**Kick-off: two-armed bench robot**

Robotics laboratories want to teach manipulation by demonstration. They need a two-armed robot on a pedestal, with arms of roughly human proportions and a gripper on each. We plan 150 a year.

**Work**
- Each arm holds 5 kg at full stretch for one minute, and 2 kg without a time limit.
- Reach from shoulder to fingertip is at least 630 mm. The shoulders stand 650 to 810 mm above the bench and 300 to 380 mm apart.
- The hand takes any position and angle in front of the robot, and the elbow can still move aside. The elbow folds by at least 115 degrees.
- With 2 kg in hand, joints turn at 150 degrees a second. With the drives off, a person can lead the arm by hand.
- Grippers take objects up to 80 mm wide and press with 80 N at each finger.
- If power is cut, an arm may sink, but the fall must not damage it, even with 5 kg in hand.

**Fit**
- The foot takes at most 280 x 340 mm of bench and is fixed by M6 screws from below on a 30 mm grid.
- With the arms hanging, the robot is at most 600 mm wide. Two people carry it, so it weighs 32 kg at most.
- A separate cabinet gives 48 V, a CAN bus at 1 Mbit/s and USB, and holds the stop button.
- The laboratories' software expects three depth cameras. One measures 90 x 25 x 25 mm, has two M3 threads 45 mm apart and watches the bench. Two measure 42 x 42 x 23 mm, have M3 threads 20 mm apart and watch the fingertips.

**Use**
- Dry rooms at 15 to 30 C. A laboratory must be able to change the arm's wiring without taking joints apart.

We have milling, turning, sheet metal work, printing and assembly in house. Regular suppliers do castings, mouldings, extrusions, gears, rubber, springs, coatings and electronics.

The designer's answer:

**What an outstretched arm asks of its joints**

The load sits 690 mm from the shoulder, 450 mm from the elbow and 194 mm from the wrist. For 5 kg, that is 5 x 9.81 x 0.69 = 34 N m at the shoulder, 22 at the elbow and 9.5 at the wrist. I estimate the arm's own weight at another 17, 6 and 0.8 N m. The joints must therefore hold about 51, 28 and 10.3 N m for a minute. With 2 kg the figures are 31, 15 and 4.6 N m, without a time limit.

**Drives that a hand can push back**

A strain-wave gear of 100:1 would give this torque from a small motor. But the motor's inertia, felt at the arm, grows with the square of the ratio, so 100:1 feels 123 times heavier than 9:1. Leading by hand rules it out.

I buy complete quasi-direct-drive actuators with one planetary stage, encoders and driver:

- Shoulder (J1, J2): 40 N m rated, 120 peak.
- Upper-arm twist and elbow (J3, J4): 20 and 60 N m.
- Forearm twist, both wrist axes (J5 to J7) and gripper: 5 and 14 N m.

The 2 kg hold lies under every rating, and the 5 kg hold between rated and peak. The price is that no joint has a brake.

**Seven axes, and a wrist whose axes cross**

Six axes place the hand, and a seventh frees the elbow. Wrist motors in series would put J6 at least one 57 mm case above J7. The payload would then ask 5 x 9.81 x 0.251 = 12.3 N m of J6, and the hand's weight would take that close to the 14 N m peak.

So J7 lies in a gimbal at the wrist centre. J6 sits 82 mm higher and turns the gimbal through a 38.5 mm crank and a link, as a parallelogram. At 45 degrees the lever shrinks to 27 mm, and the motor's peak puts 14 / (0.0385 x cos 45) = 514 N in the link. Beyond that it shrinks faster, so J6 stops at 45 degrees each way.

**An elbow held on both sides**

A forearm hung on the actuator's output alone would load that bearing with the full 28 N m of tilt when the load acts sideways. I put a plate on each side instead: one on the output, the other on a 6803 bearing. The output's face and that bearing lie 65 mm apart, so each side takes about 430 N. The upper arm's second plate goes on last, over a shim picked to suit the actuator's length.

The elbow folds to 130 degrees. At 140 the cases of J3 and J5 would meet.

When power fails with the forearm level, it falls with 6 J, or 28 J with the payload. A hard rubber block behind the joint catches a raised edge on the forearm's cross plate. I estimate 9 mm of squeeze at 28 J, with a metal stop just beyond. The arm's other stops are screw heads or lugs that run against metal.

**Shoulders and pedestal**

The two J1 actuators stand back to back in the chest, on 8 mm plates bolted and dowelled to the column's cap. Their output faces are 174 mm apart. Each J2 centre lies 81 mm further out, so the shoulders are 336 mm apart.

Both arms held forward put about 2 x 51 = 102 N m on the column. Even if one pair of the cap's M8 screws, 30 mm from the other, took it all, each would carry 1.7 kN. A solid or welded post would be heavier or need straightening. A 60 x 60 extruded profile is straight as bought, and its slots take the brace, wiring cover and inlet box. It stands on a 10 mm stainless plate, 240 x 300 mm, tapped M6 on the 30 mm grid.

**A gripper driven from its middle**

A two-ended crank and two links move both jaws equally along one miniature rail. A fine-pitched screw would be stronger, but could not be pushed back by hand. At the worst crank angle rated torque gives 67 N a finger, so 80 N takes 5 x 80 / 67 = 6 N m. The fingertips are about 80 mm below the rail, which puts 6.4 N m on a carriage, or 8.4 with the payload lying on one finger; it bears 18.6. To hold 5 kg by friction at 80 N the pads need a coefficient of 49 / 160 = 0.31, so they are rubber.

**Plates, sheet and prints for 150 robots**

Most structural pieces are needed 150 to 300 times a year and carry bores that locate actuators. Castings would need tools and then the same milling, so I mill them from 6061 plate, and the slender wrist and gripper pieces from 7075. Sheet pieces without bearing seats or spigots, flat or folded, are cut by laser. Covers are printed, because every shell would need its own mould for a few hundred shots.

Upper arm, forearm and gripper are alike on both arms. Only the hand rings, wrist covers and lead plates are handed.

Heat chooses some materials. J6 is screwed on heat paste to an aluminium strap, while the strap opposite is stainless. J2's cover stands 1 mm off the motor and is of a resin that bears 100 C. The wrist covers are PA12.

**Leads on the back**

Leads through the joints would need hollow actuators and dismantling to change. I run them outside, along the back, tied on both sides of each joint. For each arm, a fused splitter board in the chest feeds J1, J2 and a chain from J3 to the gripper. At rated torque and 180 degrees a second these draw 5, 5 and 9.2 A, through leads and plugs good for 15 A. USB leads run alongside to a hub in the chest.

**Order of assembly**

Pedestal first, then the chest, then one arm after the other, each from shoulder to gripper. Boards follow, then the covers, which close over the plugs of J1 and J2. The rest of the harness goes on last with its plugs fitted; from J3 down they are reached from outside.

**Check against the memo**

- 5 kg for one minute: torque met at every joint. J6 should warm by some 35 K in that minute; to be tested.
- 2 kg without limit: torque met from J1 to J5. J6 and J7 have 4.6 of 5 N m, of which 0.8 is estimated, so the hand must be weighed first. At 2.2 kg J2 loses 73 W and sheds about 1.1 W/K, so it settles 66 K above the room; J6 gives 27 / 0.45 = 60 K. J7 loses the same 27 W when the arm is held forward, but has no such strap to cool it: its temperature must still be worked out. To be tested.
- Reach: met, 702 mm. Upper arm, forearm and hand take 240, 256 and 206 mm of it: roughly human, though the upper arm is about a quarter shorter than a man's. Shoulders: met, 728 mm high and 336 mm apart.
- Any hand position and angle, with a free elbow: seven axes allow it, within the joints' ranges; to be tested over the bench. Elbow fold: met, 130 degrees.
- Speed: the controller allows 180 degrees a second under load; to be tested. Leading by hand: to be tested.
- Grip: width met, 88 mm. 80 N is met for short grips; 67 N can be held continuously. A test must show that 80 N lasts the minute of a 5 kg hold, and the laboratories must say if they need it longer. Without power the jaws let go of 5 kg, perhaps onto a foot: a spring must keep them shut, as strong as the pads' measured friction asks.
- Power cut: missed. The elbow's block is sized for a fall from level; from full fold the payload brings 28 x (1 + cos 50) = 46 J and drives it onto its metal stop. An arm falling sideways from level carries about 50 J, and its gripper strikes the column some 5 degrees past hanging, before J2's stop at -10. Until both are cushioned, the arm must be lowered or supported before power is cut. I order the actuators with drivers that short the motors' windings when the 48 V fails, which brakes every fall; drops with 5 kg, also from overhead, must show what rubber is still needed, and that the jaws keep their load when the fall is caught. Leading by hand then needs the 48 V on; whether that still counts as "drives off" is a question to the laboratories.
- Foot and fixing: met, 240 x 300 mm. Width: met, 508 mm over the gripper rails.
- Mass: estimated at 26 to 29 kg; to be weighed.
- Three cameras: met, on holes 45 and 20 mm apart; the chest's looks 50 degrees down at the bench, the hands' at the fingertips. 48 V, CAN at 1 Mbit/s and USB are provided for; to be tested with all leads in place.
- Wiring change: met, no joint is opened.

Three weak spots remain. The loops at J5 and J7 may bend to about three lead diameters, where I want 3.5: their ties must move to widen them, and they go first into a flex test. J2's cover, some 17 K cooler than the motor, may reach 30 + 66 - 17 = 79 C in a long hold, too hot to grasp, and the motor's bare front 96 C. Both need a vented guard, and the collar at the arm's top, which swings past them only 0.5 mm away, must make room for it; a test must show that it, the elbow's bare motor and the wrist can be held, and that J2 still sheds its heat. And J1 at peak torque puts 120 / 0.0405 = 3 kN on one screw head, so the metal stops only back up the controller's limits. Whether the screw survives a drive that runs into it at speed must be calculated before release, and a larger stop fitted if not.

**Falling arms, dropped loads, a hot shoulder and tight loops**

The cushions for these falls, the jaws' spring, the shoulder's guard and the wider loops at J5 and J7 are not in the model that follows, and each of them holds up its release.

design.py (build123d, millimetres) builds the pieces and their assembly, and ends with product, the parts list, where each made piece names the folder of its shop programs. Its other words: bodies: what moves as one, the first standing still; joins: how the copies of a body hold; joints: a tree, each at 0 in the pose drawn; stops: copies that meet at the end of a range; loops: pins that close a linkage; cables: drawn only; order: each copy with the way it comes from, and how far; show: about six seconds of the product at work; stands: false if it is held, hung or bolted down; mounted: what a wall, door or bench holds; carries: the load of its use; yearly: how many are made in a year; spec: the ratings, loads, sizes and flows of such a product; drives: what moves each axis; tools: tool points with their payload. Part 1 of 4:

FILE: design.py
import functools
import math
from bisect import bisect
from collections import defaultdict, namedtuple
from itertools import accumulate

from build123d import *


# OpenArmX: two arms of seven axes on a pedestal. The robot faces -y and its arms hang.
# Each piece is built about the joint centre of its link: floor, chest, shoulder, elbow or wrist.
# The arm described is the robot's right one, at -x, so that +x points to the column.

X, Y, Z = Vector(1, 0, 0), Vector(0, 1, 0), Vector(0, 0, 1)
UP = (Align.CENTER, Align.CENTER, Align.MIN)
DOWN = (Align.CENTER, Align.CENTER, Align.MAX)

# ---- Skeleton ----
SHOULDER_X, SHOULDER_Z = 168, 728
UPPER_ARM, FOREARM = 240, 256
J1_RANGE, J2_RANGE, J3_RANGE = (-80, 200), (-10, 190), (-90, 90)
J4_RANGE = (0, 130)
J5_RANGE, J6_RANGE, J7_RANGE = (-90, 90), (-45, 45), (-90, 90)
JAW_STROKE, JAW_OPEN = 44, {"right": 28, "left": 31}  # each jaw: whole travel, and as it stands
PAYLOAD_KG = 5  # held level it is a hold of one minute, between rated and peak torque; 2.2 kg may be held so without end
GRIP_N = 80  # each finger, as the controller limits it; rated torque gives 67 N at least
# A carriage bears 18.6 N m: the grip asks 6.4 in pitch and 2.1 in yaw, and with the payload lying on one finger 8.4 and 2.7

# ---- Fits and fastening ----
LEAD_IN, FINE_LEAD_IN = 0.5, 0.3  # chamfers on bores, spigots and shaft ends
PILOT_PLAY = 0.1  # a mounting ring's bore over the actuator's pilot
PRESS, SEAT_PRESS = 0.03, 0.01  # interference of pins; of bearing seats
WALL, GAP = 2.5, 0.3  # printed shells, and their room to metal
STOP_ROOM, STOP_PLAY = 0.5, 0.05  # round a stop screw's head in its sector, and left at the end of the range
PITCH = {2: 0.4, 2.5: 0.45, 3: 0.5, 4: 0.7, 5: 0.8, 6: 1, 8: 1.25}
TAP_DRILL = {2: 1.6, 2.5: 2.05, 3: 2.5, 4: 3.3, 5: 4.2, 6: 5, 8: 6.8}
CLEARANCE = {2: 2.4, 2.5: 2.9, 3: 3.4, 4: 4.5, 5: 5.5, 6: 6.6, 8: 9}
COUNTERBORE = {2: 4.3, 2.5: 5, 3: 6.2, 4: 7.5, 5: 9.5, 6: 11, 8: 14}
CAP, SUNK, BUTTON = "ISO4762", "ISO10642", "ISO7380"
HEAD = {  # diameter, height, key
    CAP: {2: (3.8, 2, 1.5), 2.5: (4.5, 2.5, 2), 3: (5.5, 3, 2.5), 4: (7, 4, 3), 5: (8.5, 5, 4), 6: (10, 6, 5), 8: (13, 8, 6)},
    SUNK: {3: (6.72, 1.86, 2), 4: (8.96, 2.48, 2.5), 8: (17.92, 4.96, 5)},
    BUTTON: {3: (5.7, 1.65, 2), 6: (10.5, 3.3, 4)},
}
INSERT_D, INSERT_L, GLUE_PLAY = 4, 4, 0.1  # knurled brass insert M3, bonded
DOWEL_L, DOWEL_PROUD = 10, 4  # ISO 2338 pins, pressed into one piece of each bolted joint and a push fit in the other
DOWEL_SLOT, DOWEL_PLAY = 0.3, 0.02  # the second pin of each pair goes into a slot: its length between centres, and its play across
SHIM_T = 0.5  # a fork's second plate goes on last, over a shim picked from 0.2 to 0.8 to suit the actuator's length
SHOULDER_D, SHOULDER_L, SHOULDER_THREAD, SHOULDER_B = 5, 6, 4, 8  # shoulder screw 5 x 6, M4
SHOULDER_SUNK = 4  # at the wrist the shoulder is so much longer and sits in a close seat, which takes the bending off the thread
BUSH_D, BUSH_L, BUSH_FLANGE, BUSH_T = 7, 5, 11, 1  # flanged plain bush 5 x 7 x 5
LINK_T, LINK_PLAY, LINK_EYE = 4.8, 0.05, 12
Bearing = namedtuple("Bearing", "bore outside width ring")
IDLER_BEARING, PIVOT_BEARING = Bearing(17, 26, 5, 19.9), Bearing(6, 15, 5, 8.9)  # 6803 and 696

# ---- Bought actuators: output face on z = 0, case below it, sockets toward +x ----
# Each is one closed unit: rotor, planet stage, output bearing
Actuator = namedtuple("Actuator", "name d length proud pilot flange out_m out_pcd pin m count front_pcd rear_pcd rear_d socket_angle")
LARGE = Actuator("Large", 120, 56, 3, 70, 48, 5, 36, 6, 4, 10, 106, 86, 100, 18)
MEDIUM = Actuator("Medium", 96, 56, 1, 70, 40, 4, 30, 4, 4, 8, 98, 72, 96, 22.5)
SMALL = Actuator("Small", 57, 51, 1, 36, 33, 3, 27, 4, 3, 6, 50, 38, 57, 18)
LARGE_FRONT, LARGE_BODY_D, LARGE_COVER = 24, 115, 10  # length at full diameter; body behind it; electronics cover
RIB_D, RIB_L, RIB_SCREW_L = 8, 38.5, 10  # the medium case's ribs and the screws that end them
PIN_PROUD, DRUM_L, CASE_TAP = 3, 14, 9
SOCKET_W, SOCKET_H, SOCKET_DEEP, SOCKET_BACK = 12, 6, 5, 5  # XT30 (2+2) sockets near the rear face
PLUG_HEAD = Vector(SOCKET_H + 2, SOCKET_W + 1, 6)  # along the actuator, round it, and proud of it

# ---- Harness: it lies close on the backs of the covers, and goes on last with its plugs fitted ----
CHAIN, USB, CORE, PAIR = 5.5, 3.5, 3.7, 2  # jacketed 2 x 18 AWG with a twisted pair; USB 3; one thin-wall core of 4 mm2; a twisted pair
TRUNK, TRUNK_SQUEEZE = 9.5, 0.3  # two cores and a pair in one PUR sheath, and how far each saddle presses it
ANCHOR_W, ANCHOR_T, ANCHOR_L, ANCHOR_ROOM = 6, 4, 10, 2.5  # the bar that leads are tied to, which is held at both ends, and the room under it
ANCHOR_H = ANCHOR_T + ANCHOR_ROOM
POST_W, POST_FOOT, POST_SCREW, POST_PEG, PEG_D, PEG_L = 10, 4.5, 9, 3.5, 3, 3  # the elbow's tie posts: width, foot, how far screw and peg stand from the tie, and the peg
STRIP_W, STRIP_T, STRIP_HEAD = 2.5, 1, (4.5, 4.5, 3.5)  # cable tie
TIED = {  # the leads in each kind of tie: diameter, across the bar, above it
    "Pair tie": [(CHAIN, 0, CHAIN / 2), (USB, 0, CHAIN + USB / 2)],
    "Flat tie": [(CHAIN, USB / 2, CHAIN / 2), (USB, -CHAIN / 2, USB / 2)],
    "Ear tie": [(CHAIN, 0, CHAIN / 2), (USB, 0, -ANCHOR_T - USB / 2)],
    "Bundle tie": [(CHAIN, -CHAIN / 2, CHAIN / 2), (CHAIN, CHAIN / 2, CHAIN / 2), (USB, 0, CHAIN / 2 + math.sqrt((CHAIN + USB) ** 2 - CHAIN**2) / 2)],
}
BAND_Z, BAND_AT = -70, 25  # a long tie round the gripper's motor, and where the leads come down under it, in degrees from +x
BANDED = [(CHAIN, (SMALL.d + CHAIN) / 2, BAND_AT), (USB, (SMALL.d + USB) / 2 + CHAIN, BAND_AT), (CHAIN, (SMALL.d + PLUG_HEAD.Z) / 2, 90 + SMALL.socket_angle)]  # diameter, radius, angle
VENT_W = 4  # slots in the covers of J2 and J6
USB_SHELL, USB_GRIP, USB_SOCKET_DEEP = (8.25, 2.4, 6.65), (12, 6.4, 22), 7.4  # USB-C plug

# ---- Pedestal, about the floor ----
BASE_W, BASE_D, BASE_T, BASE_R = 240, 300, 10, 10
GRID, GRID_COLUMNS, GRID_ROWS = 30, 6, 10  # M6 breadboard grid
COLUMN, COLUMN_TOP, PROFILE_R = 60, 648, 2
SLOT_AT, CORE_D = GRID / 2, 6.8  # 30 series profile, slot 8
SLOT = [(4, -1), (4, 2.2), (8.25, 2.2), (8.25, 5.2), (4.45, 9)]  # half a slot: across, depth
SLOT_LIP = SLOT[1][1]
COLUMN_HOLLOW = [(4.5, 27.5), (4.5, 24), (8.5, 20), (8.5, 12), (12, 8.5), (20, 8.5), (24, 4.5), (27.5, 4.5)]  # a quarter
BRACE_T, BRACE_LEAN, BRACE_HEEL = 30, 30, 130  # depth, degrees from upright, y of its back on the base
BRACE_HOLLOW = [(12.5, 4.5), (9, 4.5), (5, 8.5)]  # a quarter
BRACE_BACK = (BRACE_HEEL - COLUMN / 2) / math.sin(math.radians(BRACE_LEAN))
BRACE_TIP = BASE_T + BRACE_BACK * math.cos(math.radians(BRACE_LEAN))
FOOT, FOOT_T, FOOT_GUSSET, FOOT_ROWS = 57, 10, 17, (17, 45)
FITTING_W, FITTING_T, FITTING_LEG, FITTING_FOOT, FITTING_HOLE = 52, 2, 34, 19.5, 23
INLET_Z, INLET_H, INLET_DEEP, INLET_W, INLET_BACK_W, INLET_EAR, INLET_T = 280, 108, 46, 48, 40, 16, 10  # a 32 mm socket spanner goes over each nut
INLET_SKIN, INLET_FIRST, INLET_PLAY = 3, 21, 0.3  # its walls, its lowest socket, and the play of each socket in its hole
INLET_D, INLET_FLATS, INLET_PITCH, INLET_THREAD = 20, 18.5, 32, 12  # panel sockets M20 x 1, which two flats keep from turning
DUCT_W, DUCT_DEEP, DUCT_MOUTH, DUCT_FLARE, DUCT_TOP = 44, 15.5, 37, 592, 641  # covers the trunks from the inlet box to the chest
WASHER_D, WASHER_BORE, WASHER_T = 12, 6.4, 1.6  # ISO 7089 M6, under the screws of the trunks' clamps, which are tightened to 2 N m
SADDLE_L, SADDLE_ROWS = 16, (420, 582)  # the cover's saddles, which clamp the trunks to the column as the box's upper ear does

# ---- Chest, about the middle between the shoulders ----
J1_FACE = 87  # J1 output face from the middle
MOUNT_X, MOUNT_T = J1_FACE - LARGE.length, 8  # J1's rear face
MOUNT_R, MOUNT_W, MOUNT_TOP, MOUNT_WINDOW = 51, 80, 58, 44
CAP_Z, CAP_T, CAP_L = COLUMN_TOP - SHOULDER_Z, 18, 84  # column cap
TIE_T, TIE_L = 6, 76
J1_RING_T, J1_RING_EDGE, LARGE_STOP_R = 7, 3, 40.5
CHEST_TOP, CHEST_BOTTOM = 71, -86
CHEST_FRONT = [(58, CHEST_TOP), (88, -67), (66, CHEST_BOTTOM)]  # half the outline from the front
CHEST_SIDE = [(-56, CHEST_TOP), (-72, 5), (-59, CHEST_BOTTOM), (66, CHEST_BOTTOM), (80, 0), (56, CHEST_TOP)]
CHEST_EDGE_R, CHEST_CREASE_R = 7, 90
NOTCH_W, NOTCH_TOP, NOTCH_R, NOTCH_BACK = 99, -42, 15, 55
CHEST_VENTS, CHEST_VENT_D = [(82, -73), (70, -84)], 10
CHEST_EXIT_W, CHEST_EXIT_TOP = 60, -38  # the leads leave by a notch that is open below, so that the shell comes off over them
CAMERA_W, CAMERA_H, CAMERA_TILT, CAMERA_PITCH = 90, 25, 50, 45  # depth camera D435: two M3 at 45
CAMERA_SHEET = 2
CARRIER_T, CARRIER_L, CARRIER_HEEL, CARRIER_WINDOW = 6, 76, 3.5, (44, 56)  # carries both boards and slides out backward
BOARD_L, BOARD_H, BOARD_T, BOARD_Y, BOARD_Z = 68, 96, 1.6, -4, 6  # splitter board
BOARD_POINTS = [(-28, 43), (14, 43), (-18, -43), (4, -43)]  # staggered, so that the two boards' standoffs miss each other
BOARD_PORTS = {"trunk": (-16, -3.6), "middle": (16, 3.6), "upper": (32, 43), "lower": (-32, -43)}  # each lead's power and CAN socket on the rear edge
BOARD_SOCKETS, XT60_PITCH = ((3, 12), (2, 4)), 7.2  # how high above the board and how far within its edge a power lead and a pair end
BOARD_R, BOARD_HOLE_D = 1.5, 3.2
STANDOFF_M, STANDOFF_L, STANDOFF_STUD, STANDOFF_AF, STANDOFF_DEPTH = 3, 6, 6, 5.5, 4.5  # thread, hexagon, stud, flats, tapped depth
HUB_L, HUB_W, HUB_H, HUB_Y, HUB_PITCH = 30, 44, 10, 13, 14  # USB hub
HUB_Z, HUB_TOP = CAP_Z + CAP_T + HUB_H / 2, CAP_Z + CAP_T + HUB_H
GUIDE_T, GUIDE_RIB, GUIDE_H, GUIDE_FRONT, GUIDE_PLAY = 2, 3, 7, -16, 0.25  # the carrier's groove, on the hub

# ---- Shoulder, about the J2 centre ----
ADAPTER_FACE = SHOULDER_X - J1_FACE
ADAPTER_R, ADAPTER_X, ADAPTER_RIM, ADAPTER_FLAT, ADAPTER_BACK = 54, 68, 76.5, 53.5, 51
ADAPTER_RELIEF, ADAPTER_RELIEF_Z = 1, 48  # a step beyond each block, which the collar dips into at the ends of J2's range
BLOCK_X, BLOCK_IN, BLOCK_FRONT, BLOCK_REAR = 57, 23, 34.5, 45  # the adapter's two blocks
J2_FACE = 20.5  # J2's output face, behind the arm's centre line
J2_FRONT, J2_REAR = J2_FACE - LARGE.proud, J2_FACE - LARGE.length
CRADLE_T, CRADLE_TAIL, CRADLE_WAY = 6, 46, 42
STAY_T, STAY_X = 4, 27
SHELL_R, SHELL_FACE_R, SHELL_FACE, SHELL_RIM = 60, 49.5, -53, -41
DRUM_WALL, NECK_WALL = 1.5, 2.2  # 1 mm of air between the drum and J2's body keeps the drum some 17 K cooler than the drive
NECK_R, NECK_END, NECK_BAND, NECK_BLEND = 60, 76, 65.5, 4
NECK_SEAM = 5  # between here and the cradle the neck is open above and below, so that air rises past J2
NECK_ROWS = [(12, 52, 36, 2), (30, 56.5, 44, 2.2), (45, 58, 49.5, 2.5), (56, 58.7, 54.5, 2.4), (66, 59.5, 58.5, 2.1), (NECK_END, NECK_R, NECK_R, 2)]  # x, half height, half depth, fullness
YOKE_Y, YOKE_T, YOKE_R, YOKE_W, YOKE_HEEL, YOKE_HEEL_Z = J2_FRONT + CRADLE_T + 1, 10, 34, 60, 44, -52
J3_FACE = -84
FLANGE_R, FLANGE_TOP, FLANGE_T = 54, -69.5, 8  # under the collar
COLLAR_R, COLLAR_TOP, COLLAR_BOTTOM = 57.5, -60.5, -81.5
YOKE_COVER_R, YOKE_COVER_BACK_R, YOKE_COVER_BEND, YOKE_COVER_BACK = 54, 38, 31, 48.5
YOKE_VENTS, YOKE_VENT_L = [(x, 12) for x in (-22, -14, 14, 22)] + [(x, -46) for x in (-8, 0, 8)], 20

# ---- Upper arm and forearm, about the elbow ----
J3_TOP = UPPER_ARM + J3_FACE
J3_FRONT, J3_REAR = J3_TOP - MEDIUM.proud, J3_TOP - MEDIUM.length
J3_RING_R, J3_RING_T, MEDIUM_STOP_R = 53.8, 6, 39.5
J3_MOUNT_R, J3_MOUNT_T, J3_PAD = 53, 8, 51.5
LEG_T, LEG_W, LEG_END, LEG_ROWS = 13, 36, 54.5, (59.5, 83)
J4_HALF = (MEDIUM.length - MEDIUM.proud) / 2
J4_FACE = -J4_HALF - MEDIUM.proud
UPPER_NECK, UPPER_DRIVE_T, UPPER_DRIVE_R, LUG_R, UPPER_IDLER_T, UPPER_IDLER_R = 40, 5, 50, 5, 4, 50
ELBOW_POSTS = (66, 38), (-64, 46)  # on the upper arm and on the forearm: degrees from +y toward +z, and radius. Between them the leads cross the elbow's axis
REGISTER_H, REGISTER_SPAN = 2.5, 70  # two lips centre the idler plate on J4's case
UPPER_TOP, UPPER_LIP_R, UPPER_WINDOW = J3_TOP - 0.5, 55, 71
UPPER_ROWS = [  # z, half width, front, back, fullness
    (36, 33, 37.5, 42, 2.6), (48, 33, 35, 45, 2.6), (58, 34, 33, 49, 2.5), (68, 39.5, 33, 53, 2.3), (76, 48, 39, 55, 2.1),
    (84, 55.5, 48.5, 56.5, 2), (92, 57, 56.5, 57, 2), (100, 57, 57, 57, 2), (UPPER_TOP, 57, 57, 57, 2)]
FORE_IN, FORE_T, FORE_R, FORE_END = 34.5, 5, 31, -125
FORE_OUT = FORE_IN + FORE_T
FORE_EDGE = [(-15, FORE_END), (-15, -98), (-7, -64), (-24, -16), (FORE_R, 0), (28, -70), (15, -104), (15, FORE_END)]
J4_LUG, J4_LUG_R, J4_SECTOR_R, J4_OVERRUN = (-84, -68), (35.5, 43), 43.5, 10  # the elbow's stop, in degrees from +y toward +z, and its room while the buffer gives
# The elbow's fall stop, behind the joint. Lengths run the way the forearm falls, from the face that strikes; radii are from the elbow's axis.
# A fall from level brings 6 J, or 28 J with the payload: 15 cm3 of rubber give 5 or 9 mm, and the seat's horns are a hard stop at 10
BUFFER_ANGLE, BUFFER_R, BUFFER_L, BUFFER_W, BUFFER_FOOT = -62, (55, 70), 26, 36, (7, 47)
HORN_AT, HORN_GAP, SEAT_END, SEAT_R, SEAT_PIN_R = 11, 41, 36, (52, 73), (56, 69)
STRIKER_FRONT, STRIKER_TOP = 24, -49.5  # the cross plate's raised rear edge, which passes outside the drive plate's lugs
STUB_D, STUB_BORE, STUB_FLANGE, STUB_FLANGE_T = 19.5, 10, 26, 1.5
STUB_FLOAT, STUB_PLAY = 0.5, 0.03  # the bearing slides to its own place on the stub and is set there with retaining compound
IDLER_CAP_D, IDLER_CAP_BORE, IDLER_CAP_T, IDLER_CAP_PCD = 42, 23, 1.5, 34
CROSS_TOP, CROSS_T, CROSS_FRONT, CROSS_BACK = -56, 13, -5, 33
J5_REAR = CROSS_TOP - CROSS_T
J5_FACE = J5_REAR - SMALL.length
J5_FRONT = J5_FACE + SMALL.proud
SMALL_RING_R, J5_EAR_W = 29, 24
FORE_SHELL_HALF, FORE_SHELL_TOP, FORE_SHELL_BACK, FORE_NOTCH_W, FORE_NOTCH_Z, FORE_LUG = 39, -57.5, 37, 51, -73, (8, -107)
FORE_CORNER_R = 4
FORE_WINDOW_W, FORE_WINDOW_Z = 50, -84  # in the rear shell, for J5's plugs
FORE_FRONT_ROWS = [(z, FORE_SHELL_HALF, 32.3, 32.3, n) for z, n in ((FORE_END, 4), (-104, 3.6), (-76, 2.5), (FORE_SHELL_TOP, 2.4))]
FORE_BACK_ROWS = [(z, FORE_SHELL_HALF, FORE_SHELL_BACK, FORE_SHELL_BACK, 5) for z in (FORE_END, J5_REAR - 0.5)]  # it passes under the buffer's seat

# ---- Wrist and hand, about the wrist centre ----
J5_OUT = FOREARM + J5_FACE
J6_Z, J6_CRANK = 82, 38.5
STRAP_Y, STRAP_T, STRAP_W, STRAP_SHOULDER = 33.5, 3, 30, 106
BEAM_W, BEAM_TOP, BEAM_R, LUG_TOP, LUG_REACH = 25, 123, 20, 130.5, 27  # under the wrist shells
SADDLE = SMALL.d / 2 + GAP  # beam and bridge lie above and below J6
J6_FACE = STRAP_Y - SMALL.length
CRANK_R, CRANK_T, TAIL_REACH = 17.5, 8.5, 27.5
LINK_SEAT = J6_FACE - CRANK_T
CRANK_WINDOW_Y = LINK_SEAT + SHOULDER_SUNK + SHOULDER_B + 1
LINK_W, LINK_BOW = 7.5, [(4.5, -3), (12, 10), (12, 45), (1, 60), (1, J6_Z), (-5.5, J6_Z), (-5.5, 57), (4.5, 42), (4.5, 14), (-2, 3)]  # outline of the bowed link
BRIDGE_W, BRIDGE_ARCH, BRIDGE_FOOT = 19, 44, 32.5
PIVOT_CAP_D, PIVOT_CAP_T, PIVOT_SPIGOT, PIVOT_HOLE, PIVOT_LIP_D, PIVOT_PCD = 30, 3.5, 17.8, 18, 13.5, 23
BAR_T, BAR_W, COLLAR_D, COLLAR_L, PIN_CENTRE = 4, 17, 8, 1, 2
CHEEK, BAR_PLAY = 3, 0.04  # each bar lies in a channel of the ring, whose cheeks take the link's moment
CHEEK_W, CHEEK_HOLE_Z, CHEEK_HOLE_D, CHEEK_HOLE_DEEP = 32, 13, 4.2, 1.5
MARK_W, MARK_DEEP = 1, 0.3
PIVOT_Y = SMALL_RING_R + BAR_T + COLLAR_L  # inner face of the pivot bearings
J7_FACE, J7_RING_T = -19, 11
J7_FRONT, J7_REAR = J7_FACE + SMALL.proud, J7_FACE + SMALL.length
BACK_T, BACK_W, BACK_H, BACK_BOSS = 7, 11, 36, 12
LEAD_PLATE_FEET, LEAD_PLATE_FOOT_D = 3, 9  # the lead plate stands so far off J7's rear face, which stays open to the air
LEAD_PLATE_TOP, LEAD_PLATE_WAIST, LEAD_PLATE_END = 13, (19, 0), -24  # it passes the rear strap, and J7's lead rises past its waist
HAND_ARM_X, HAND_ARM_T, HAND_ARM_R, HAND_FOOT_W, HAND_LUG_TOP, HAND_LUG = -29.5, 6, 17, 38, -37.5, 6
HAND_TOP, HAND_RING_T, HAND_BORE = -41, 10, 26
HAND_BORE_CHAMFER = 2  # lets the pivot caps pass over the bore's mouth while the payload bends the hand
HAND_WAIST, HAND_WAIST_R = 15, 6  # lets the arm pass the straps when J6 and J7 are both at an end
GRIP_REAR = HAND_TOP - HAND_RING_T
GRIP_FACE = GRIP_REAR - SMALL.length
GRIP_FRONT = GRIP_FACE + SMALL.proud
TAB_W, TAB_END, TAB_TOP, TAB_T = 36, -58, -43, 5
CAMERA_ARM_T, CAMERA_ARM_Y, CAMERA_ARM_FLATS, CAMERA_SLOPE = 3, -44, (15, 19), 35
CAMERA_PLATE_L, CAMERA_PLATE_W, EYE_SIZE, EYE_DEEP, EYE_R = 64, 44, 42, 23, 8  # depth camera D405: two M3 at 20
WRIST_SHELL_R, WRIST_SHELL_Y, WRIST_SHELL_TOP, WRIST_NECK_W, WRIST_NECK_END, WRIST_WALL, WRIST_EDGE_R = 33.7, 40, 125.5, 36, 45, 2.2, 4.5
WRIST_VENTS, WRIST_VENT_Y, WRIST_WINDOW_R = range(-40, 41, 20), (8, 30), 24  # in the rear shell: slots round J6, in degrees from +x, and the window for its plugs
RAIL_PLATE_T, RAIL_PLATE_W, RAIL_FLATS, RAIL_BENDS = 3, 14, (30, 15, 30, 9), (-43, 43, -90)
RAIL_FORK_W, RAIL_FORK_GAP, RAIL_FORK_L = 32, 21, 10  # each bent end is two prongs, between which rail and carriage run out
RAIL_L = 172  # 3 mm past each end of its plate, so that the open jaws' carriages stay wholly on it
RAIL_W, RAIL_H, RAIL_WAIST, RAIL_PITCH, RAIL_SINK = 9, 6.5, 7.4, 20, 3.5  # miniature rail size 9
CARRIAGE_L, CARRIAGE_BODY, CARRIAGE_W, CARRIAGE_H, CARRIAGE_GAP, CARRIAGE_HOLES, CARRIAGE_TAP = 39.9, 29.9, 20, 10, 2, (16, 15), 3  # its long carriage
CARRIAGE_X = 3  # outward of the jaw's middle: 3.1 mm lie between the carriages when the pads meet, and the full grip bends the fingers by 1.5 of these
GRIP_CRANK, GRIP_LINK, GRIP_CRANK_Z, GRIP_CRANK_T = 36, 42, -114.5, 8
JAW_L, JAW_W, JAW_BACK, JAW_T, JAW_PIVOT, JAW_PIN_L, POST_PLAY = 31, 60, 23, 3.5, (8.5, -24), 14, 0.5
FINGER_TIP_X, FINGER_BASE, FINGER_L, FINGER_TAB = -17, 6, 76, 9
PAD_R, PAD_L, PAD_T, PAD_Z = 12.5, 14, 1.5, -55  # rubber pad, bonded over the whole fingertip, and the z of its upper edge
PAD_X = FINGER_TIP_X - PAD_T
FINGER_BACK = [(14, 0), (11, -7), (6.5, -19), (2.5, -31), (-2.5, -44), (-9.5, -57), (-12.5, -70)]  # x, z from the base's underside
FINGER_PALM = [(FINGER_TIP_X, PAD_Z), (-14.5, -50), (-9, -37), (-5.5, -19), (-4, 0)]
FINGER_SIDE = [(JAW_W / 2 - 1, 0), (21, -10), (16, -23), (14, -37), (13.5, -56.5)]  # half width, z
FINGER_HOLES, FINGER_HOLE_D = [(2, -13.5), (-4.5, -38), (-13, -57.5)], 1.6


# ---- Places ----
def sin(degrees):
    return math.sin(math.radians(degrees))


def cos(degrees):
    return math.cos(math.radians(degrees))


def polar(r, angles):
    return [(r * cos(a), r * sin(a)) for a in angles]


def corners(u, v):
    return [(u, v), (-u, v), (-u, -v), (u, -v)]


def at_x(x, points):
    return [Vector(x, y, z) for y, z in points]


def at_y(y, points):
    return [Vector(x, y, z) for x, z in points]


def at_z(z, points):
    return [Vector(x, y, z) for x, y in points]


def on_x(x):
    return Plane.YZ.offset(x)


def on_y(y):
    return Plane.XZ.offset(-y)


def on_z(z):
    return Plane.XY.offset(z)


def facing(point, way):
    return Plane(point, z_dir=way).location


def legs(start, t, flats, angles):
    """The flat legs of a strip bent at an inside radius of t: x along it, the metal from z = 0 to t. A positive angle folds toward +z."""
    planes = [start]
    for flat, angle in zip(flats, angles):
        pivot = 2 * t if angle > 0 else -t
        planes.append(Plane(planes[-1].location * Pos(flat, 0, pivot) * Rot(0, -angle, 0) * Pos(0, 0, -pivot)))
    return planes


def crank_angle(jaw_open):
    """The grip crank's angle from the rail, toward the front, when each jaw stands so far from the middle."""
    x, y = jaw_open - PAD_X + JAW_PIVOT[0], -JAW_PIVOT[1]
    reach = math.hypot(x, y)
    return math.degrees(math.atan2(y, x) + math.acos((GRIP_CRANK**2 + reach**2 - GRIP_LINK**2) / (2 * GRIP_CRANK * reach)))


def sockets(size):
    """The floor of each socket: z points out of the case and x along its axis."""
    return [Plane((0, 0, SOCKET_BACK - size.length), x_dir=Z, z_dir=(cos(a), sin(a), 0)).offset(size.rear_d / 2 - SOCKET_DEEP) for a in (-size.socket_angle, size.socket_angle)]


def plug_exit(case, size, k, way=Z):
    """Where a lead leaves its plug, and in which direction. way: in the socket's axes."""
    head = Plane(case.location * sockets(size)[k].location).offset(SOCKET_DEEP + PLUG_HEAD.Z / 2)
    start = head.from_local_coords(Vector(way) * min(side / 2 / abs(part) for side, part in zip(PLUG_HEAD, way) if part))
    return Axis(start, start - head.origin)


def on_post(angle, r, way):
    """The top of a tie post on the elbow's idler side; x points to the axis, or with way = 1 from it."""
    return Plane((FORE_OUT + ANCHOR_H, r * cos(angle), r * sin(angle)), x_dir=(0, way * cos(angle), way * sin(angle)), z_dir=X)


def on_cover(point, along, out):
    """The top of a bridge that stands at that point of a cover."""
    return Plane(point, x_dir=along, z_dir=out).offset(ANCHOR_H)


STOP_FLANK = SMALL.front_pcd / 2 * sin(30) - HEAD[CAP][3][0] / 2 - STOP_PLAY  # half the width of a lug that meets two screw heads at 90 degrees
TAIL_FLANK = SMALL.front_pcd / 2 * sin(60 - J6_RANGE[1]) - HEAD[CAP][3][0] / 2 - STOP_PLAY

# Each actuator's case, and its output
J1 = Plane((J1_FACE, 0, 0), x_dir=(0, cos(72), sin(72)), z_dir=X)
J1_OUT = Plane((ADAPTER_FACE, 0, 0), x_dir=Y, z_dir=-X)
J2 = Plane((0, J2_FACE, 0), x_dir=(cos(108), 0, sin(108)), z_dir=Y)
J2_OUT = Plane(J2.origin, x_dir=Z, z_dir=Y)
J3 = Plane((0, 0, J3_TOP), x_dir=Y, z_dir=Z)
J3_OUT = Plane((0, 0, J3_FACE), x_dir=Y, z_dir=Z)
J4 = Plane((J4_FACE, 0, 0), x_dir=Y, z_dir=-X)
J4_OUT = Plane(J4.origin, x_dir=Z, z_dir=-X)
J5 = Plane((0, 0, J5_FACE), x_dir=Y, z_dir=-Z)
J5_OUTPUT = Plane((0, 0, J5_OUT), x_dir=Y, z_dir=-Z)
J6 = Plane((0, J6_FACE, J6_Z), x_dir=-X, z_dir=-Y)
J7 = Plane((J7_FACE, 0, 0), x_dir=(0, sin(120), cos(120)), z_dir=-X)
J7_OUT = Plane(J7.origin, x_dir=Z, z_dir=-X)
GRIP = Plane((0, 0, GRIP_FACE), x_dir=Y, z_dir=-Z)
GRIP_OUT = Plane(GRIP.origin, x_dir=X, z_dir=-Z)  # before the crank is turned to its angle
BUFFER = Plane((0, 0, 0), x_dir=(0, -sin(BUFFER_ANGLE), cos(BUFFER_ANGLE)), z_dir=(0, cos(BUFFER_ANGLE), sin(BUFFER_ANGLE)))  # x the way the forearm falls, z away from the elbow's axis
SEAT_ROW, SEAT_SIDES = (BUFFER_L + SEAT_END) / 2, (-J4_HALF, J4_HALF - SHIM_T)

# Where the leads leave their plugs, and the ties on each side of every joint
J1_LEAD, J2_LEAD = plug_exit(J1, LARGE, 0, Y), plug_exit(J2, LARGE, 1, -Y)
J3_LEADS = plug_exit(J3, MEDIUM, 1, X), plug_exit(J3, MEDIUM, 0, (-1, 0, 2))  # each actuator's way in, and its way out
J4_LEADS = plug_exit(J4, MEDIUM, 1, (0, 3, 2)), plug_exit(J4, MEDIUM, 0, (-2, 2, 1))
J5_LEADS = plug_exit(J5, SMALL, 1, (0, -1, 2)), plug_exit(J5, SMALL, 0, (1, -5, 4))
J6_LEADS = [plug_exit(J6, SMALL, k, -X) for k in (0, 1)]
J7_LEADS = plug_exit(J7, SMALL, 0, (-2, 3, 1)), plug_exit(J7, SMALL, 1, (-3, 2, 0))
GRIP_LEAD = plug_exit(GRIP, SMALL, 0, X)
CHEST_SLOPE = Vector(0, *CHEST_SIDE[3]) - Vector(0, *CHEST_SIDE[4])
CHEST_TIE = on_cover(Vector(58, *CHEST_SIDE[4]) + CHEST_SLOPE * 0.6, X, X.cross(CHEST_SLOPE))
NECK_TIE = on_cover(((NECK_BAND + NECK_END) / 2, NECK_R, 0), -Z, Y)
YOKE_TIE = on_cover((0, YOKE_COVER_BACK, -15), -Z, Y)  # below J2's axis, where the loop from the neck has room to curl
UPPER_OUT = Vector(-sin(MEDIUM.socket_angle), cos(MEDIUM.socket_angle), 0)
UPPER_TIE = on_cover(UPPER_OUT * UPPER_ROWS[-1][3] + Z * 145, -Z, UPPER_OUT)
ELBOW_TIES = [on_post(*post, way) for post, way in zip(ELBOW_POSTS, (-1, 1))]
FORE_TIE, WRIST_WAY, WRIST_REACH = on_cover((0, FORE_SHELL_BACK, -98), -Z, Y), Vector(cos(10), 0, sin(10)), 22
WRIST_TIES = [on_cover(Vector(plug.position.X, WRIST_SHELL_Y, plug.position.Z) + WRIST_WAY * WRIST_REACH, WRIST_WAY, Y) for plug in J6_LEADS]
EAR_ANGLE = 40  # the way J6's loop leaves the gimbal, in degrees from +y toward +z
EAR_TIE = Plane((J7_REAR + LEAD_PLATE_FEET, 40.5, 6.5), x_dir=(0, cos(EAR_ANGLE), sin(EAR_ANGLE)), z_dir=-X)
AXIS_TIE = Plane((J7_REAR + LEAD_PLATE_FEET + ANCHOR_T, -4.5, -4.5), x_dir=(0, cos(-68), sin(-68)), z_dir=X)
HAND_TIE = Plane((*polar(SMALL.d / 2, [BAND_AT])[0], BAND_Z), x_dir=-Z, z_dir=(cos(BAND_AT), sin(BAND_AT), 0))

# Bent strips: the plane of each leg
BRACE_WAY, BRACE_OUT = Vector(0, -sin(BRACE_LEAN), cos(BRACE_LEAN)), Vector(0, cos(BRACE_LEAN), sin(BRACE_LEAN))
BRACE = Plane((0, BRACE_HEEL - BRACE_T / 2 / cos(BRACE_LEAN), BASE_T), x_dir=BRACE_OUT, z_dir=BRACE_WAY)
HEAD_FLATS, HEEL_BEND = (FITTING_LEG, FITTING_LEG), 90 - BRACE_LEAN
HEAD_SETBACK, HEEL_SETBACK = (2 * FITTING_T * math.tan(math.radians(a / 2)) for a in (BRACE_LEAN, HEEL_BEND))
HEEL_FLATS = (FITTING_FOOT - HEEL_SETBACK, FITTING_LEG)
HEAD_LEGS = legs(Plane((0, COLUMN / 2, BRACE_TIP + HEAD_SETBACK + FITTING_LEG), x_dir=-Z, z_dir=Y), FITTING_T, HEAD_FLATS, [BRACE_LEAN])
HEEL_LEGS = legs(Plane((0, BRACE_HEEL + FITTING_FOOT, BASE_T), x_dir=-Y, z_dir=Z), FITTING_T, HEEL_FLATS, [HEEL_BEND])
BRACKET_FLATS, BRACKET_W, BRACKET_BEND, BRACKET_START = (17, 26), 40, 90 - CAMERA_TILT, 2
BRACKET_LEGS = legs(Plane((0, -CAP_L / 2 + BRACKET_FLATS[0], CAP_Z + CAP_T), x_dir=-Y, z_dir=Z), CAMERA_SHEET, BRACKET_FLATS, [BRACKET_BEND])
CHEST_CAMERA = BRACKET_LEGS[1].location * Pos(CAMERA_H / 2, 0, 0)
ARM_LEGS = legs(Plane((0, CAMERA_ARM_Y, TAB_TOP - TAB_T - CAMERA_ARM_T), x_dir=-Y, z_dir=Z), CAMERA_ARM_T, CAMERA_ARM_FLATS, [-CAMERA_SLOPE])
CAMERA_PLATE = ARM_LEGS[1].offset(CAMERA_ARM_T)
HAND_CAMERA = CAMERA_PLATE.location * Pos(CAMERA_PLATE_L - EYE_SIZE / 2, 0, 0)
RAIL_LEGS = legs(on_z(GRIP_FRONT - RAIL_PLATE_T), RAIL_PLATE_T, RAIL_FLATS, RAIL_BENDS)
RAIL_Z = RAIL_LEGS[2].origin.Z
JAW_TOP = RAIL_Z - CARRIAGE_H
FINGER_TOP = JAW_TOP - JAW_T
JAW_NOSE = RAIL_LEGS[3].origin.X - JAW_STROKE + PAD_X
POST_TOP = GRIP_CRANK_Z - LINK_PLAY - 2 * BUSH_T - LINK_T - POST_PLAY
PAD = Plane((PAD_X, 0, FINGER_TOP - FINGER_BASE + PAD_Z - PAD_L / 2), x_dir=Y, z_dir=X)
BOARD = Plane((CARRIER_T / 2 + STANDOFF_L, BOARD_Y, BOARD_Z), x_dir=Y, z_dir=X)
BOARD_TURN = Pos(0, 0, 2 * BOARD_Z) * Rot(0, 180, 0)  # the right arm's board hangs the other way up
HUB_SOCKETS = [Plane((x, HUB_Y + way * HUB_L / 2, HUB_Z), x_dir=X, z_dir=Y * way) for x, way in ((0, -1), (0, 1), (HUB_PITCH, 1), (-HUB_PITCH, 1))]
INLET_WALL = COLUMN / 2 + INLET_DEEP
INLET_ROWS = [INLET_Z + INLET_FIRST + k * INLET_PITCH for k in range(3)]
TRUNK_SEAT = (TRUNK / 2, COLUMN / 2 + TRUNK / 2)  # the trunks lie side by side between the rear slots, with the USB uplink in their valley
UPLINK_SEAT = (0, TRUNK_SEAT[1] + math.sqrt((TRUNK + USB) ** 2 - TRUNK**2) / 2)

# ---- Screws: kind, size, length, grip (what they clamp), the way their heads face, their seats, and the counterbore above the seat ----
Screws = namedtuple("Screws", "kind d length grip out seats sunk")


def screws(kind, d, length, thickness, out, faces, sunk=0):
    """Screws through a piece of that thickness, at these points of its outer face."""
    return Screws(kind, d, length, thickness - sunk, out, [Vector(p) - out * sunk for p in faces], sunk)


def through(plane, kind, d, length, thickness, points, sunk=0):
    """Screws through a piece that lies on the plane."""
    return screws(kind, d, length, thickness, plane.z_dir, [plane.from_local_coords((u, v, thickness)) for u, v in points], sunk)


def on_output(plane, size, length, thickness, sunk):
    return through(plane, CAP, size.out_m, length, thickness, polar(size.out_pcd / 2, range(30, 360, 60)), sunk)


def on_front(plane, size, length, thickness, holes, sunk=0, kind=CAP):
    return through(plane.offset(-size.proud), kind, size.m, length, thickness, polar(size.front_pcd / 2, [k * 360 / size.count for k in holes]), sunk)


def on_rear(plane, size, length, thickness, holes, sunk=0, kind=CAP):
    points = polar(size.rear_pcd / 2, [k * 360 / size.count for k in holes])
    return screws(kind, size.m, length, thickness, -plane.z_dir, [plane.from_local_coords((u, v, -size.length - thickness)) for u, v in points], sunk)


def opposite(s, about):
    """The same screws in the mirror of that plane."""
    flip = lambda v: v - about.z_dir * 2 * v.dot(about.z_dir)
    return s._replace(out=flip(s.out), seats=[flip(p) for p in s.seats])


def in_axes(plane, s):
    """The same screws or dowels, for a piece that is built in the axes of that plane."""
    return s._replace(out=plane.to_local_coords(plane.origin + s.out), seats=[plane.to_local_coords(p) for p in s.seats])


def both_sides(s, front):
    """The two side screws of a front or rear half shell."""
    one = s if front else opposite(s, Plane.XZ)
    return one, opposite(one, Plane.YZ)


SLOTS = (-SLOT_AT, SLOT_AT)
COLUMN_SCREWS = screws(SUNK, 8, 30, BASE_T, -Z, at_z(0, corners(SLOT_AT, SLOT_AT)))
FOOT_BASE_SCREWS = screws(CAP, 6, 16, FOOT_T, Z, at_z(BASE_T + FOOT_T, [(2.5 * GRID, y) for y in SLOTS]))
FOOT_COLUMN_SCREWS = screws(CAP, 6, 12, FOOT_T, X, at_x(COLUMN / 2 + FOOT_T, [(y, BASE_T + z) for y in SLOTS for z in FOOT_ROWS]), 6.2)
HEAD_COLUMN_SCREWS = through(HEAD_LEGS[0], BUTTON, 6, 10, FITTING_T, [(FITTING_LEG - FITTING_HOLE, v) for v in SLOTS])
HEAD_BRACE_SCREWS = through(HEAD_LEGS[1], BUTTON, 6, 10, FITTING_T, [(FITTING_HOLE, v) for v in SLOTS])
HEEL_BASE_SCREWS = through(HEEL_LEGS[0], BUTTON, 6, 10, FITTING_T, [(7, v) for v in SLOTS])
HEEL_BRACE_SCREWS = through(HEEL_LEGS[1], BUTTON, 6, 10, FITTING_T, [(FITTING_HOLE, v) for v in SLOTS])
INLET_SCREWS = screws(CAP, 6, 12, INLET_T, Y, at_y(COLUMN / 2 + INLET_T, [(x, INLET_Z - INLET_EAR / 2) for x in SLOTS]), 6)
CLAMP_GRIP = DUCT_DEEP + WASHER_T
INLET_CLAMP_SCREWS = screws(CAP, 6, 25, CLAMP_GRIP, Y, at_y(COLUMN / 2 + CLAMP_GRIP, [(x, INLET_Z + INLET_H + INLET_EAR / 2) for x in SLOTS]))
DUCT_SCREWS = screws(CAP, 6, 25, CLAMP_GRIP, Y, at_y(COLUMN / 2 + CLAMP_GRIP, [(x, z) for x in SLOTS for z in SADDLE_ROWS]))

CAP_SCREWS = screws(CAP, 8, 25, CAP_T, Z, at_z(CAP_Z + CAP_T, corners(SLOT_AT, SLOT_AT)), 8.5)
MOUNT_SCREWS = screws(CAP, 6, 20, MOUNT_T, X, at_x(MOUNT_X, [(y, CAP_Z + 7.5) for y in (-32, 0, 32)]))
J1_REAR_SCREWS = on_rear(J1, LARGE, 16, MOUNT_T, range(10), kind=SUNK)  # their cones centre it
J1_RING_SCREWS = on_front(J1, LARGE, 10, J1_RING_T, (-1, 0, 1, 2), 4.2)
TIE_SCREWS = screws(CAP, 4, 14, TIE_T, Z, at_z(MOUNT_TOP + TIE_T, corners(MOUNT_X - MOUNT_T / 2, 16)))
CARRIER_SCREWS = screws(CAP, 3, 12, TIE_T, Z, at_z(MOUNT_TOP + TIE_T, [(0, 6), (0, 32)]))
STANDOFFS = screws(CAP, STANDOFF_M, STANDOFF_STUD, 0, X, at_x(CARRIER_T / 2, [(BOARD_Y + u, BOARD_Z + v) for u, v in BOARD_POINTS]))
BOARD_SCREWS = through(BOARD, BUTTON, 3, 5, BOARD_T, BOARD_POINTS)
BRACKET_SCREWS = through(BRACKET_LEGS[0], CAP, 3, 8, CAMERA_SHEET, [(8, -10), (8, 10)])
CHEST_CAMERA_SCREWS = through(Plane(CHEST_CAMERA), BUTTON, 3, 5, CAMERA_SHEET, [(0, -CAMERA_PITCH / 2), (0, CAMERA_PITCH / 2)])
HUB_SCREWS = screws(CAP, 3, 16, HUB_H + GUIDE_T, Z, at_z(HUB_TOP + GUIDE_T, [(x, HUB_Y - 10) for x in (-15, 15)]))
CHEST_TOP_SCREWS = screws(CAP, 3, 10, CHEST_TOP - MOUNT_TOP - TIE_T, Z, at_z(CHEST_TOP, [(-14, -29), (14, -29)]), 3)
CHEST_JOIN_SCREWS = screws(CAP, 3, 8, 70, Y, at_y(70, [(-57, -76), (57, -76)]), 66)

J1_OUT_SCREWS = on_output(J1_OUT, LARGE, 16, ADAPTER_FACE - ADAPTER_X, 5.2)
J1_STOP = screws(CAP, 5, 8, 0, X, at_x(ADAPTER_RIM, polar(LARGE_STOP_R, [sum(J1_RANGE) / 2 - 90])))
J2_FRONT_SCREWS = on_front(J2, LARGE, 10, CRADLE_T, range(10), 3.5)
J2_REAR_SCREWS = on_rear(J2, LARGE, 10, STAY_T, (2, 3, 4), kind=SUNK)
BLOCK_MID = (BLOCK_X + ADAPTER_X) / 2
CRADLE_SCREWS = screws(CAP, 4, 12, CRADLE_T, Y, at_y(J2_FRONT + CRADLE_T, [(BLOCK_MID, z) for z in (-41, -27, 27, 41)]), 3.5)
STAY_SCREWS = screws(SUNK, 4, 12, STAY_T + SHIM_T, -Y, at_y(J2_REAR - STAY_T, [(BLOCK_MID, -28.5), (BLOCK_MID, 28.5)]))
RIM_MID = (ADAPTER_X + ADAPTER_RIM) / 2
SHOULDER_SHELL_SCREW = screws(CAP, 2.5, 10, NECK_R - ADAPTER_FLAT, Z, [(RIM_MID, 0, NECK_R)], 3)
NECK_BAND_SCREWS = screws(CAP, 2.5, 10, NECK_R - ADAPTER_BACK, Y, at_y(NECK_R, [(RIM_MID, -12), (RIM_MID, 12)]), 5)
J2_OUT_SCREWS = on_output(J2_OUT, LARGE, 16, YOKE_Y + YOKE_T - J2_FACE, 5.2)
J2_STOP = screws(CAP, 5, 10, 0, -Y, [(0, YOKE_Y, -LARGE_STOP_R)])
YOKE_ROW = (YOKE_Y + YOKE_HEEL) / 2
YOKE_SCREWS = screws(CAP, 5, 14, FLANGE_T, -Z, at_z(FLANGE_TOP - FLANGE_T, [(x, YOKE_ROW) for x in (-16.5, -5.5, 5.5, 16.5)]), 5.2)
YOKE_COVER_SCREWS = screws(CAP, 3, 12, YOKE_COVER_BACK - YOKE_Y - YOKE_T, Y, at_y(YOKE_COVER_BACK, [(-19, -34), (19, -34)]), 10)
J3_OUT_SCREWS = on_output(J3_OUT, MEDIUM, 16, FLANGE_TOP - J3_FACE, 4.5)
J3_STOP = screws(CAP, 4, 6, 0, -Z, [(0, -MEDIUM_STOP_R, FLANGE_TOP - FLANGE_T)])

COLLAR_SCREW = screws(CAP, 3, 8, 6, X, [(J3_PAD + 6, -8, FLANGE_TOP - FLANGE_T / 2)], 4.2)

J3_RING_SCREWS = on_front(J3, MEDIUM, 10, J3_RING_T, (1, 3, 5, 7), 3.5)
J3_REAR_SCREWS = on_rear(J3, MEDIUM, 16, J3_MOUNT_T, (0, 1, 3, 4, 5, 7))
LEG_POINTS = [(y, z) for y in (-12, 12) for z in LEG_ROWS]
UPPER_DRIVE_SCREWS = screws(CAP, 4, 12, UPPER_DRIVE_T, -X, at_x(-J4_HALF - UPPER_DRIVE_T, LEG_POINTS), 1.5)
UPPER_IDLER_SCREWS = screws(CAP, 4, 14, UPPER_IDLER_T + SHIM_T, X, at_x(J4_HALF + UPPER_IDLER_T, LEG_POINTS))
J4_FRONT_SCREWS = on_front(J4, MEDIUM, 10, UPPER_DRIVE_T, range(8), 2.5)
J4_REAR_SCREWS = on_rear(J4, MEDIUM, 10, UPPER_IDLER_T, (1, 3, 5, 7), 1.5)
SEAT_SCREW = screws(CAP, 4, 12, UPPER_DRIVE_T, -X, [BUFFER.from_local_coords((SEAT_ROW, -J4_HALF - UPPER_DRIVE_T, sum(SEAT_PIN_R) / 2))], 1.5)
UPPER_SHELL_SCREW = screws(CAP, 3, 8, 6, X, [(J3_PAD + 6, -8, J3_REAR - J3_MOUNT_T / 2)], 4.2)
J4_OUT_SCREWS = on_output(J4_OUT, MEDIUM, 14, FORE_OUT + J4_FACE, 3)
IDLER_CAP_SCREWS = screws(CAP, 3, 6, IDLER_CAP_T, X, at_x(FORE_OUT + IDLER_CAP_T, polar(IDLER_CAP_PCD / 2, range(0, 360, 60))))
POST_HEIGHTS = [top.origin.X - face for top, face in zip(ELBOW_TIES, (J4_HALF + UPPER_IDLER_T, FORE_OUT))]
POST_SCREWS = [through(top.offset(-height), SUNK, 3, 8, POST_FOOT, [(-POST_SCREW, 0)]) for top, height in zip(ELBOW_TIES, POST_HEIGHTS)]
CROSS_SCREWS = screws(CAP, 4, 12, FORE_T, X, at_x(FORE_OUT, [(y, CROSS_TOP - CROSS_T / 2) for y in (1, 19)]), 2.5)
J5_EAR_SCREWS = screws(SUNK, 3, 10, FORE_T, X, at_x(FORE_OUT, [(y, (J5_FRONT + FORE_END) / 2 + 0.5) for y in (-5, 5)]))
J5_REAR_SCREWS = on_rear(J5, SMALL, 16, CROSS_T, (-1, 0, 1), 3.2)
J5_FRONT_SCREWS = on_front(J5, SMALL, 8, J5_FRONT - FORE_END, (0, 2, 3, 4), 3.2)
J5_STOPS = on_front(J5, SMALL, 12, J5_FRONT - FORE_END, (-1, 1))
FORE_SHELL_SCREW = screws(SUNK, 3, 10, FORE_T, X, [(FORE_OUT, -FORE_LUG[0], FORE_LUG[1])])

J5_OUT_SCREWS = on_output(J5_OUTPUT, SMALL, 25, J5_OUT - J6_Z - SADDLE, 5.2)
STRAP = on_y(-STRAP_Y)  # the front strap; the rear one is turned round
BEAM_SCREWS = through(STRAP, SUNK, 3, 10, STRAP_T, [(x, BEAM_TOP - 6) for x in (-8, 0, 8)])
BRIDGE_SCREWS = through(STRAP, SUNK, 3, 8, STRAP_T, [(x, BRIDGE_FOOT + 4) for x in (-5.5, 5.5)])
UPPER_BRIDGE_SCREWS = through(STRAP, SUNK, 3, 8, STRAP_T, [(x, J6_Z - SADDLE - 4.2) for x in (-5.5, 5.5)])  # close under J6
J6_REAR_SCREWS = on_rear(J6, SMALL, 8, STRAP_T, (1, 2, 4, 5), kind=SUNK)
J6_STOPS = on_front(J6, SMALL, 6, 0, (1, -1))
J6_OUT_SCREWS = on_output(J6, SMALL, 10, CRANK_T, 3.5)
PIVOT_CAP_SCREWS = through(STRAP.offset(STRAP_T), CAP, 2.5, 4, PIVOT_CAP_T, polar(PIVOT_PCD / 2, range(45, 360, 90)), 2.5)
WRIST_SHELL_SCREWS = through(STRAP.offset(STRAP_T), CAP, 2.5, 4, WRIST_SHELL_Y - STRAP_Y - STRAP_T, [(0, J6_Z), (0, J6_Z - 15)], 2)
CRANK_PIN, GIMBAL_PIN = (screws(CAP, SHOULDER_THREAD, SHOULDER_B, 0, -Y, [(J6_CRANK, LINK_SEAT + SHOULDER_SUNK, z)]) for z in (J6_Z, 0))
J7_FRONT_SCREWS = on_front(J7, SMALL, 12, J7_RING_T, (0, 1, 2, 4), 4)
J7_STOPS = on_front(J7, SMALL, 16, J7_RING_T, (5, 3))
J7_REAR_SCREWS = on_rear(J7, SMALL, 10, BACK_T, (2, 3), 3.2)
LEAD_PLATE_SCREWS = on_rear(J7, SMALL, 12, LEAD_PLATE_FEET + ANCHOR_T, (-1, 1), kind=SUNK)
BAR_SCREWS = through(on_y(-SMALL_RING_R), SUNK, 3, 10, BAR_T, [(J7_FRONT - J7_RING_T / 2, z) for z in (-4.3, 4.3)])
J7_OUT_SCREWS = on_output(J7_OUT, SMALL, 16, J7_FACE - HAND_ARM_X + HAND_ARM_T, 5.5)
HAND_ROW = HAND_TOP - HAND_RING_T / 2
HAND_SCREWS = screws(CAP, 4, 10, HAND_ARM_T, -X, at_x(HAND_ARM_X - HAND_ARM_T, [(y, HAND_ROW) for y in (-8.5, 0, 8.5)]), 3.5)
GRIP_REAR_SCREWS = on_rear(GRIP, SMALL, 12, HAND_RING_T, (0, 1, 2, 3), 3.5)
TAB_SCREWS = screws(SUNK, 3, 8, TAB_T, Z, at_z(TAB_TOP, [(-10, TAB_END + 7), (10, TAB_END + 7)]))
CAMERA_PLATE_SCREWS = through(CAMERA_PLATE, CAP, 3, 5, CAMERA_SHEET, [(u, v) for u in (6, 13.5) for v in (-10, 10)])
HAND_CAMERA_SCREWS = through(Plane(HAND_CAMERA), CAP, 3, 5, CAMERA_SHEET, [(0, -10), (0, 10)])
RAIL_PLATE_SCREWS = on_front(GRIP, SMALL, 8, RAIL_PLATE_T, range(6), kind=BUTTON)
GRIP_OUT_SCREWS = on_output(GRIP_OUT, SMALL, 12, GRIP_FACE - GRIP_CRANK_Z, 5)
GRIP_PINS = screws(CAP, SHOULDER_THREAD, SHOULDER_B, 0, -Z, at_z(GRIP_CRANK_Z, [(GRIP_CRANK, 0), (-GRIP_CRANK, 0)]))
RAIL_SCREWS = screws(CAP, 3, 6, RAIL_H, -Z, at_z(RAIL_Z - RAIL_H, [(k * RAIL_PITCH, 0) for k in (-3.5, -2.5, 2.5, 3.5)]), RAIL_SINK)
JAW_SCREWS = screws(SUNK, 3, 6, JAW_T, -Z, at_z(FINGER_TOP, [(CARRIAGE_X + u, v) for u, v in corners(CARRIAGE_HOLES[0] / 2, CARRIAGE_HOLES[1] / 2)]))  # as deep as the carriage's holes allow
FINGER_SCREWS = screws(CAP, 3, 8, FINGER_BASE, -Z, at_z(FINGER_TOP - FINGER_BASE, [(-11, -26), (-11, -19), (-11, 19), (10.5, 0)]), 1)

# ---- Dowels: size, the way they stand proud, and their places on the joint's face ----
Pins = namedtuple("Pins", "d out seats")
MOUNT_PINS = Pins(4, X, at_x(MOUNT_X - MOUNT_T, [(y, CAP_Z + 6) for y in (-24, 24)]))
CRADLE_PINS = Pins(3, Y, at_y(J2_FRONT, [(BLOCK_MID, z) for z in (-34, 34)]))
YOKE_PINS = Pins(4, -Z, at_z(FLANGE_TOP, [(x, YOKE_ROW) for x in (-25.5, 25.5)]))
LEG_PINS = Pins(4, -X, at_x(-J4_HALF, [(0, z) for z in LEG_ROWS]))
SEAT_PINS = [Pins(4, way, [BUFFER.from_local_coords((SEAT_ROW, x, r)) for r in SEAT_PIN_R]) for x, way in zip(SEAT_SIDES, (-X, X))]  # they take the buffer's blow into both side plates
HAND_PINS = Pins(3, -X, at_x(HAND_ARM_X, [(y, HAND_ROW) for y in (-15, 15)]))


# ---- Features that the pieces share; each works on the part that is being built ----
def clear(*sets, above=0):
    """Clearance holes for these screws, with their counterbores or countersinks."""
    for s in sets:
        with Locations(*[facing(p, s.out) for p in s.seats]):
            Cylinder(CLEARANCE[s.d] / 2, s.grip, align=DOWN, mode=Mode.SUBTRACT)
            if s.kind == SUNK:
                rim = HEAD[SUNK][s.d][0] / 2
                Cone(CLEARANCE[s.d] / 2, rim, rim - CLEARANCE[s.d] / 2, align=DOWN, mode=Mode.SUBTRACT)
            elif s.sunk + above:
                Cylinder(COUNTERBORE[s.d] / 2, s.sunk + above, align=UP, mode=Mode.SUBTRACT)


def tap(*sets, through=0):
    """Threads for these screws: through that thickness, or blind with room for the tap's lead."""
    for s in sets:
        depth = through or s.length - s.grip + 1.5 * PITCH[s.d] + 0.2
        with Locations(*[facing(p - s.out * s.grip, s.out) for p in s.seats]):
            Cylinder(s.d / 2, depth, align=DOWN, mode=Mode.SUBTRACT)
            if not through:
                Cylinder(TAP_DRILL[s.d] / 2, depth + 1.5 * PITCH[s.d] + 0.1, align=DOWN, mode=Mode.SUBTRACT)


def bore(point, way, d, depth, lead_in=0):
    """A bore that opens toward way at that point."""
    with Locations(facing(point, way)):
        Cylinder(d / 2, depth, align=DOWN, mode=Mode.SUBTRACT)
        if lead_in:
            Cone(d / 2, d / 2 + lead_in, lead_in, align=DOWN, mode=Mode.SUBTRACT)


def boss(point, way, d, height, lead_in=0):
    """A round boss that rises toward way from that point."""
    with Locations(facing(point, way)):
        Cylinder(d / 2, height - lead_in, align=UP)
        if lead_in:
            with Locations((0, 0, height)):
                Cone(d / 2, d / 2 - lead_in, lead_in, align=DOWN)


def block(xs, ys, zs, mode=Mode.ADD):
    with Locations((sum(xs) / 2, sum(ys) / 2, sum(zs) / 2)):
        Box(abs(xs[1] - xs[0]), abs(ys[1] - ys[0]), abs(zs[1] - zs[0]), mode=mode)


def dowels(plane, size):
    return [plane.from_local_coords((u, v, 0)) for u, v in polar(size.out_pcd / 2, (0, 120, 240))]


def output_holes(plane, size, fixing):
    """Six screws and three reamed dowel holes, to the actuator's output flange."""
    clear(fixing)
    for point in dowels(plane, size):
        bore(point, -plane.z_dir, size.pin, PIN_PROUD + 1.5)


def pin_seats(*sets):
    """Reamed under size, for these dowels to be pressed in."""
    for pins in sets:
        for point in pins.seats:
            bore(point, pins.out, pins.d - PRESS, DOWEL_L - DOWEL_PROUD + 2)


def pin_holes(pins, depth):
    """To go over this pair of dowels: a hole reamed to size, and a slot that points to it."""
    first, second = pins.seats
    bore(first, -pins.out, pins.d, depth)
    with BuildSketch(Plane(second, x_dir=second - first, z_dir=pins.out), mode=Mode.PRIVATE) as slot:
        SlotCenterToCenter(DOWEL_SLOT, pins.d + DOWEL_PLAY)
    extrude(slot.sketch, depth, dir=pins.out, mode=Mode.SUBTRACT)


def ring_sector(radii, angles, corner=0):
    """Part of a ring; corner rounds its two outer corners."""
    (inner, outer), (start, end) = radii, angles
    with BuildSketch() as sector:
        with BuildLine():
            near, far = (CenterArc((0, 0), r, start, end - start) for r in radii)
            Line(near @ 0, far @ 0)
            Line(near @ 1, far @ 1)
        make_face()
        if corner:
            fillet([v for v in sector.vertices() if Vector(v).length > (inner + outer) / 2], corner)
    return sector.sketch


def stop_sector(radius, d, start, end):
    """Inside a sketch: the room in which a stop screw's head swings from one angle to the other."""
    r, short = HEAD[CAP][d][0] / 2 + STOP_ROOM, math.degrees((STOP_ROOM - STOP_PLAY) / radius)
    start, end = start + short, end - short
    arc = Edge.make_three_point_arc(*polar(radius + r, (start, (start + end) / 2, end)))
    add(Face(Wire([Edge.make_line((0, 0), arc @ 0), arc, Edge.make_line(arc @ 1, (0, 0))])), mode=Mode.SUBTRACT)
    for angle, point in zip((start, end), polar(radius / 2, (start, end))):
        with Locations(point):
            SlotCenterToCenter(radius, 2 * r, rotation=angle, mode=Mode.SUBTRACT)
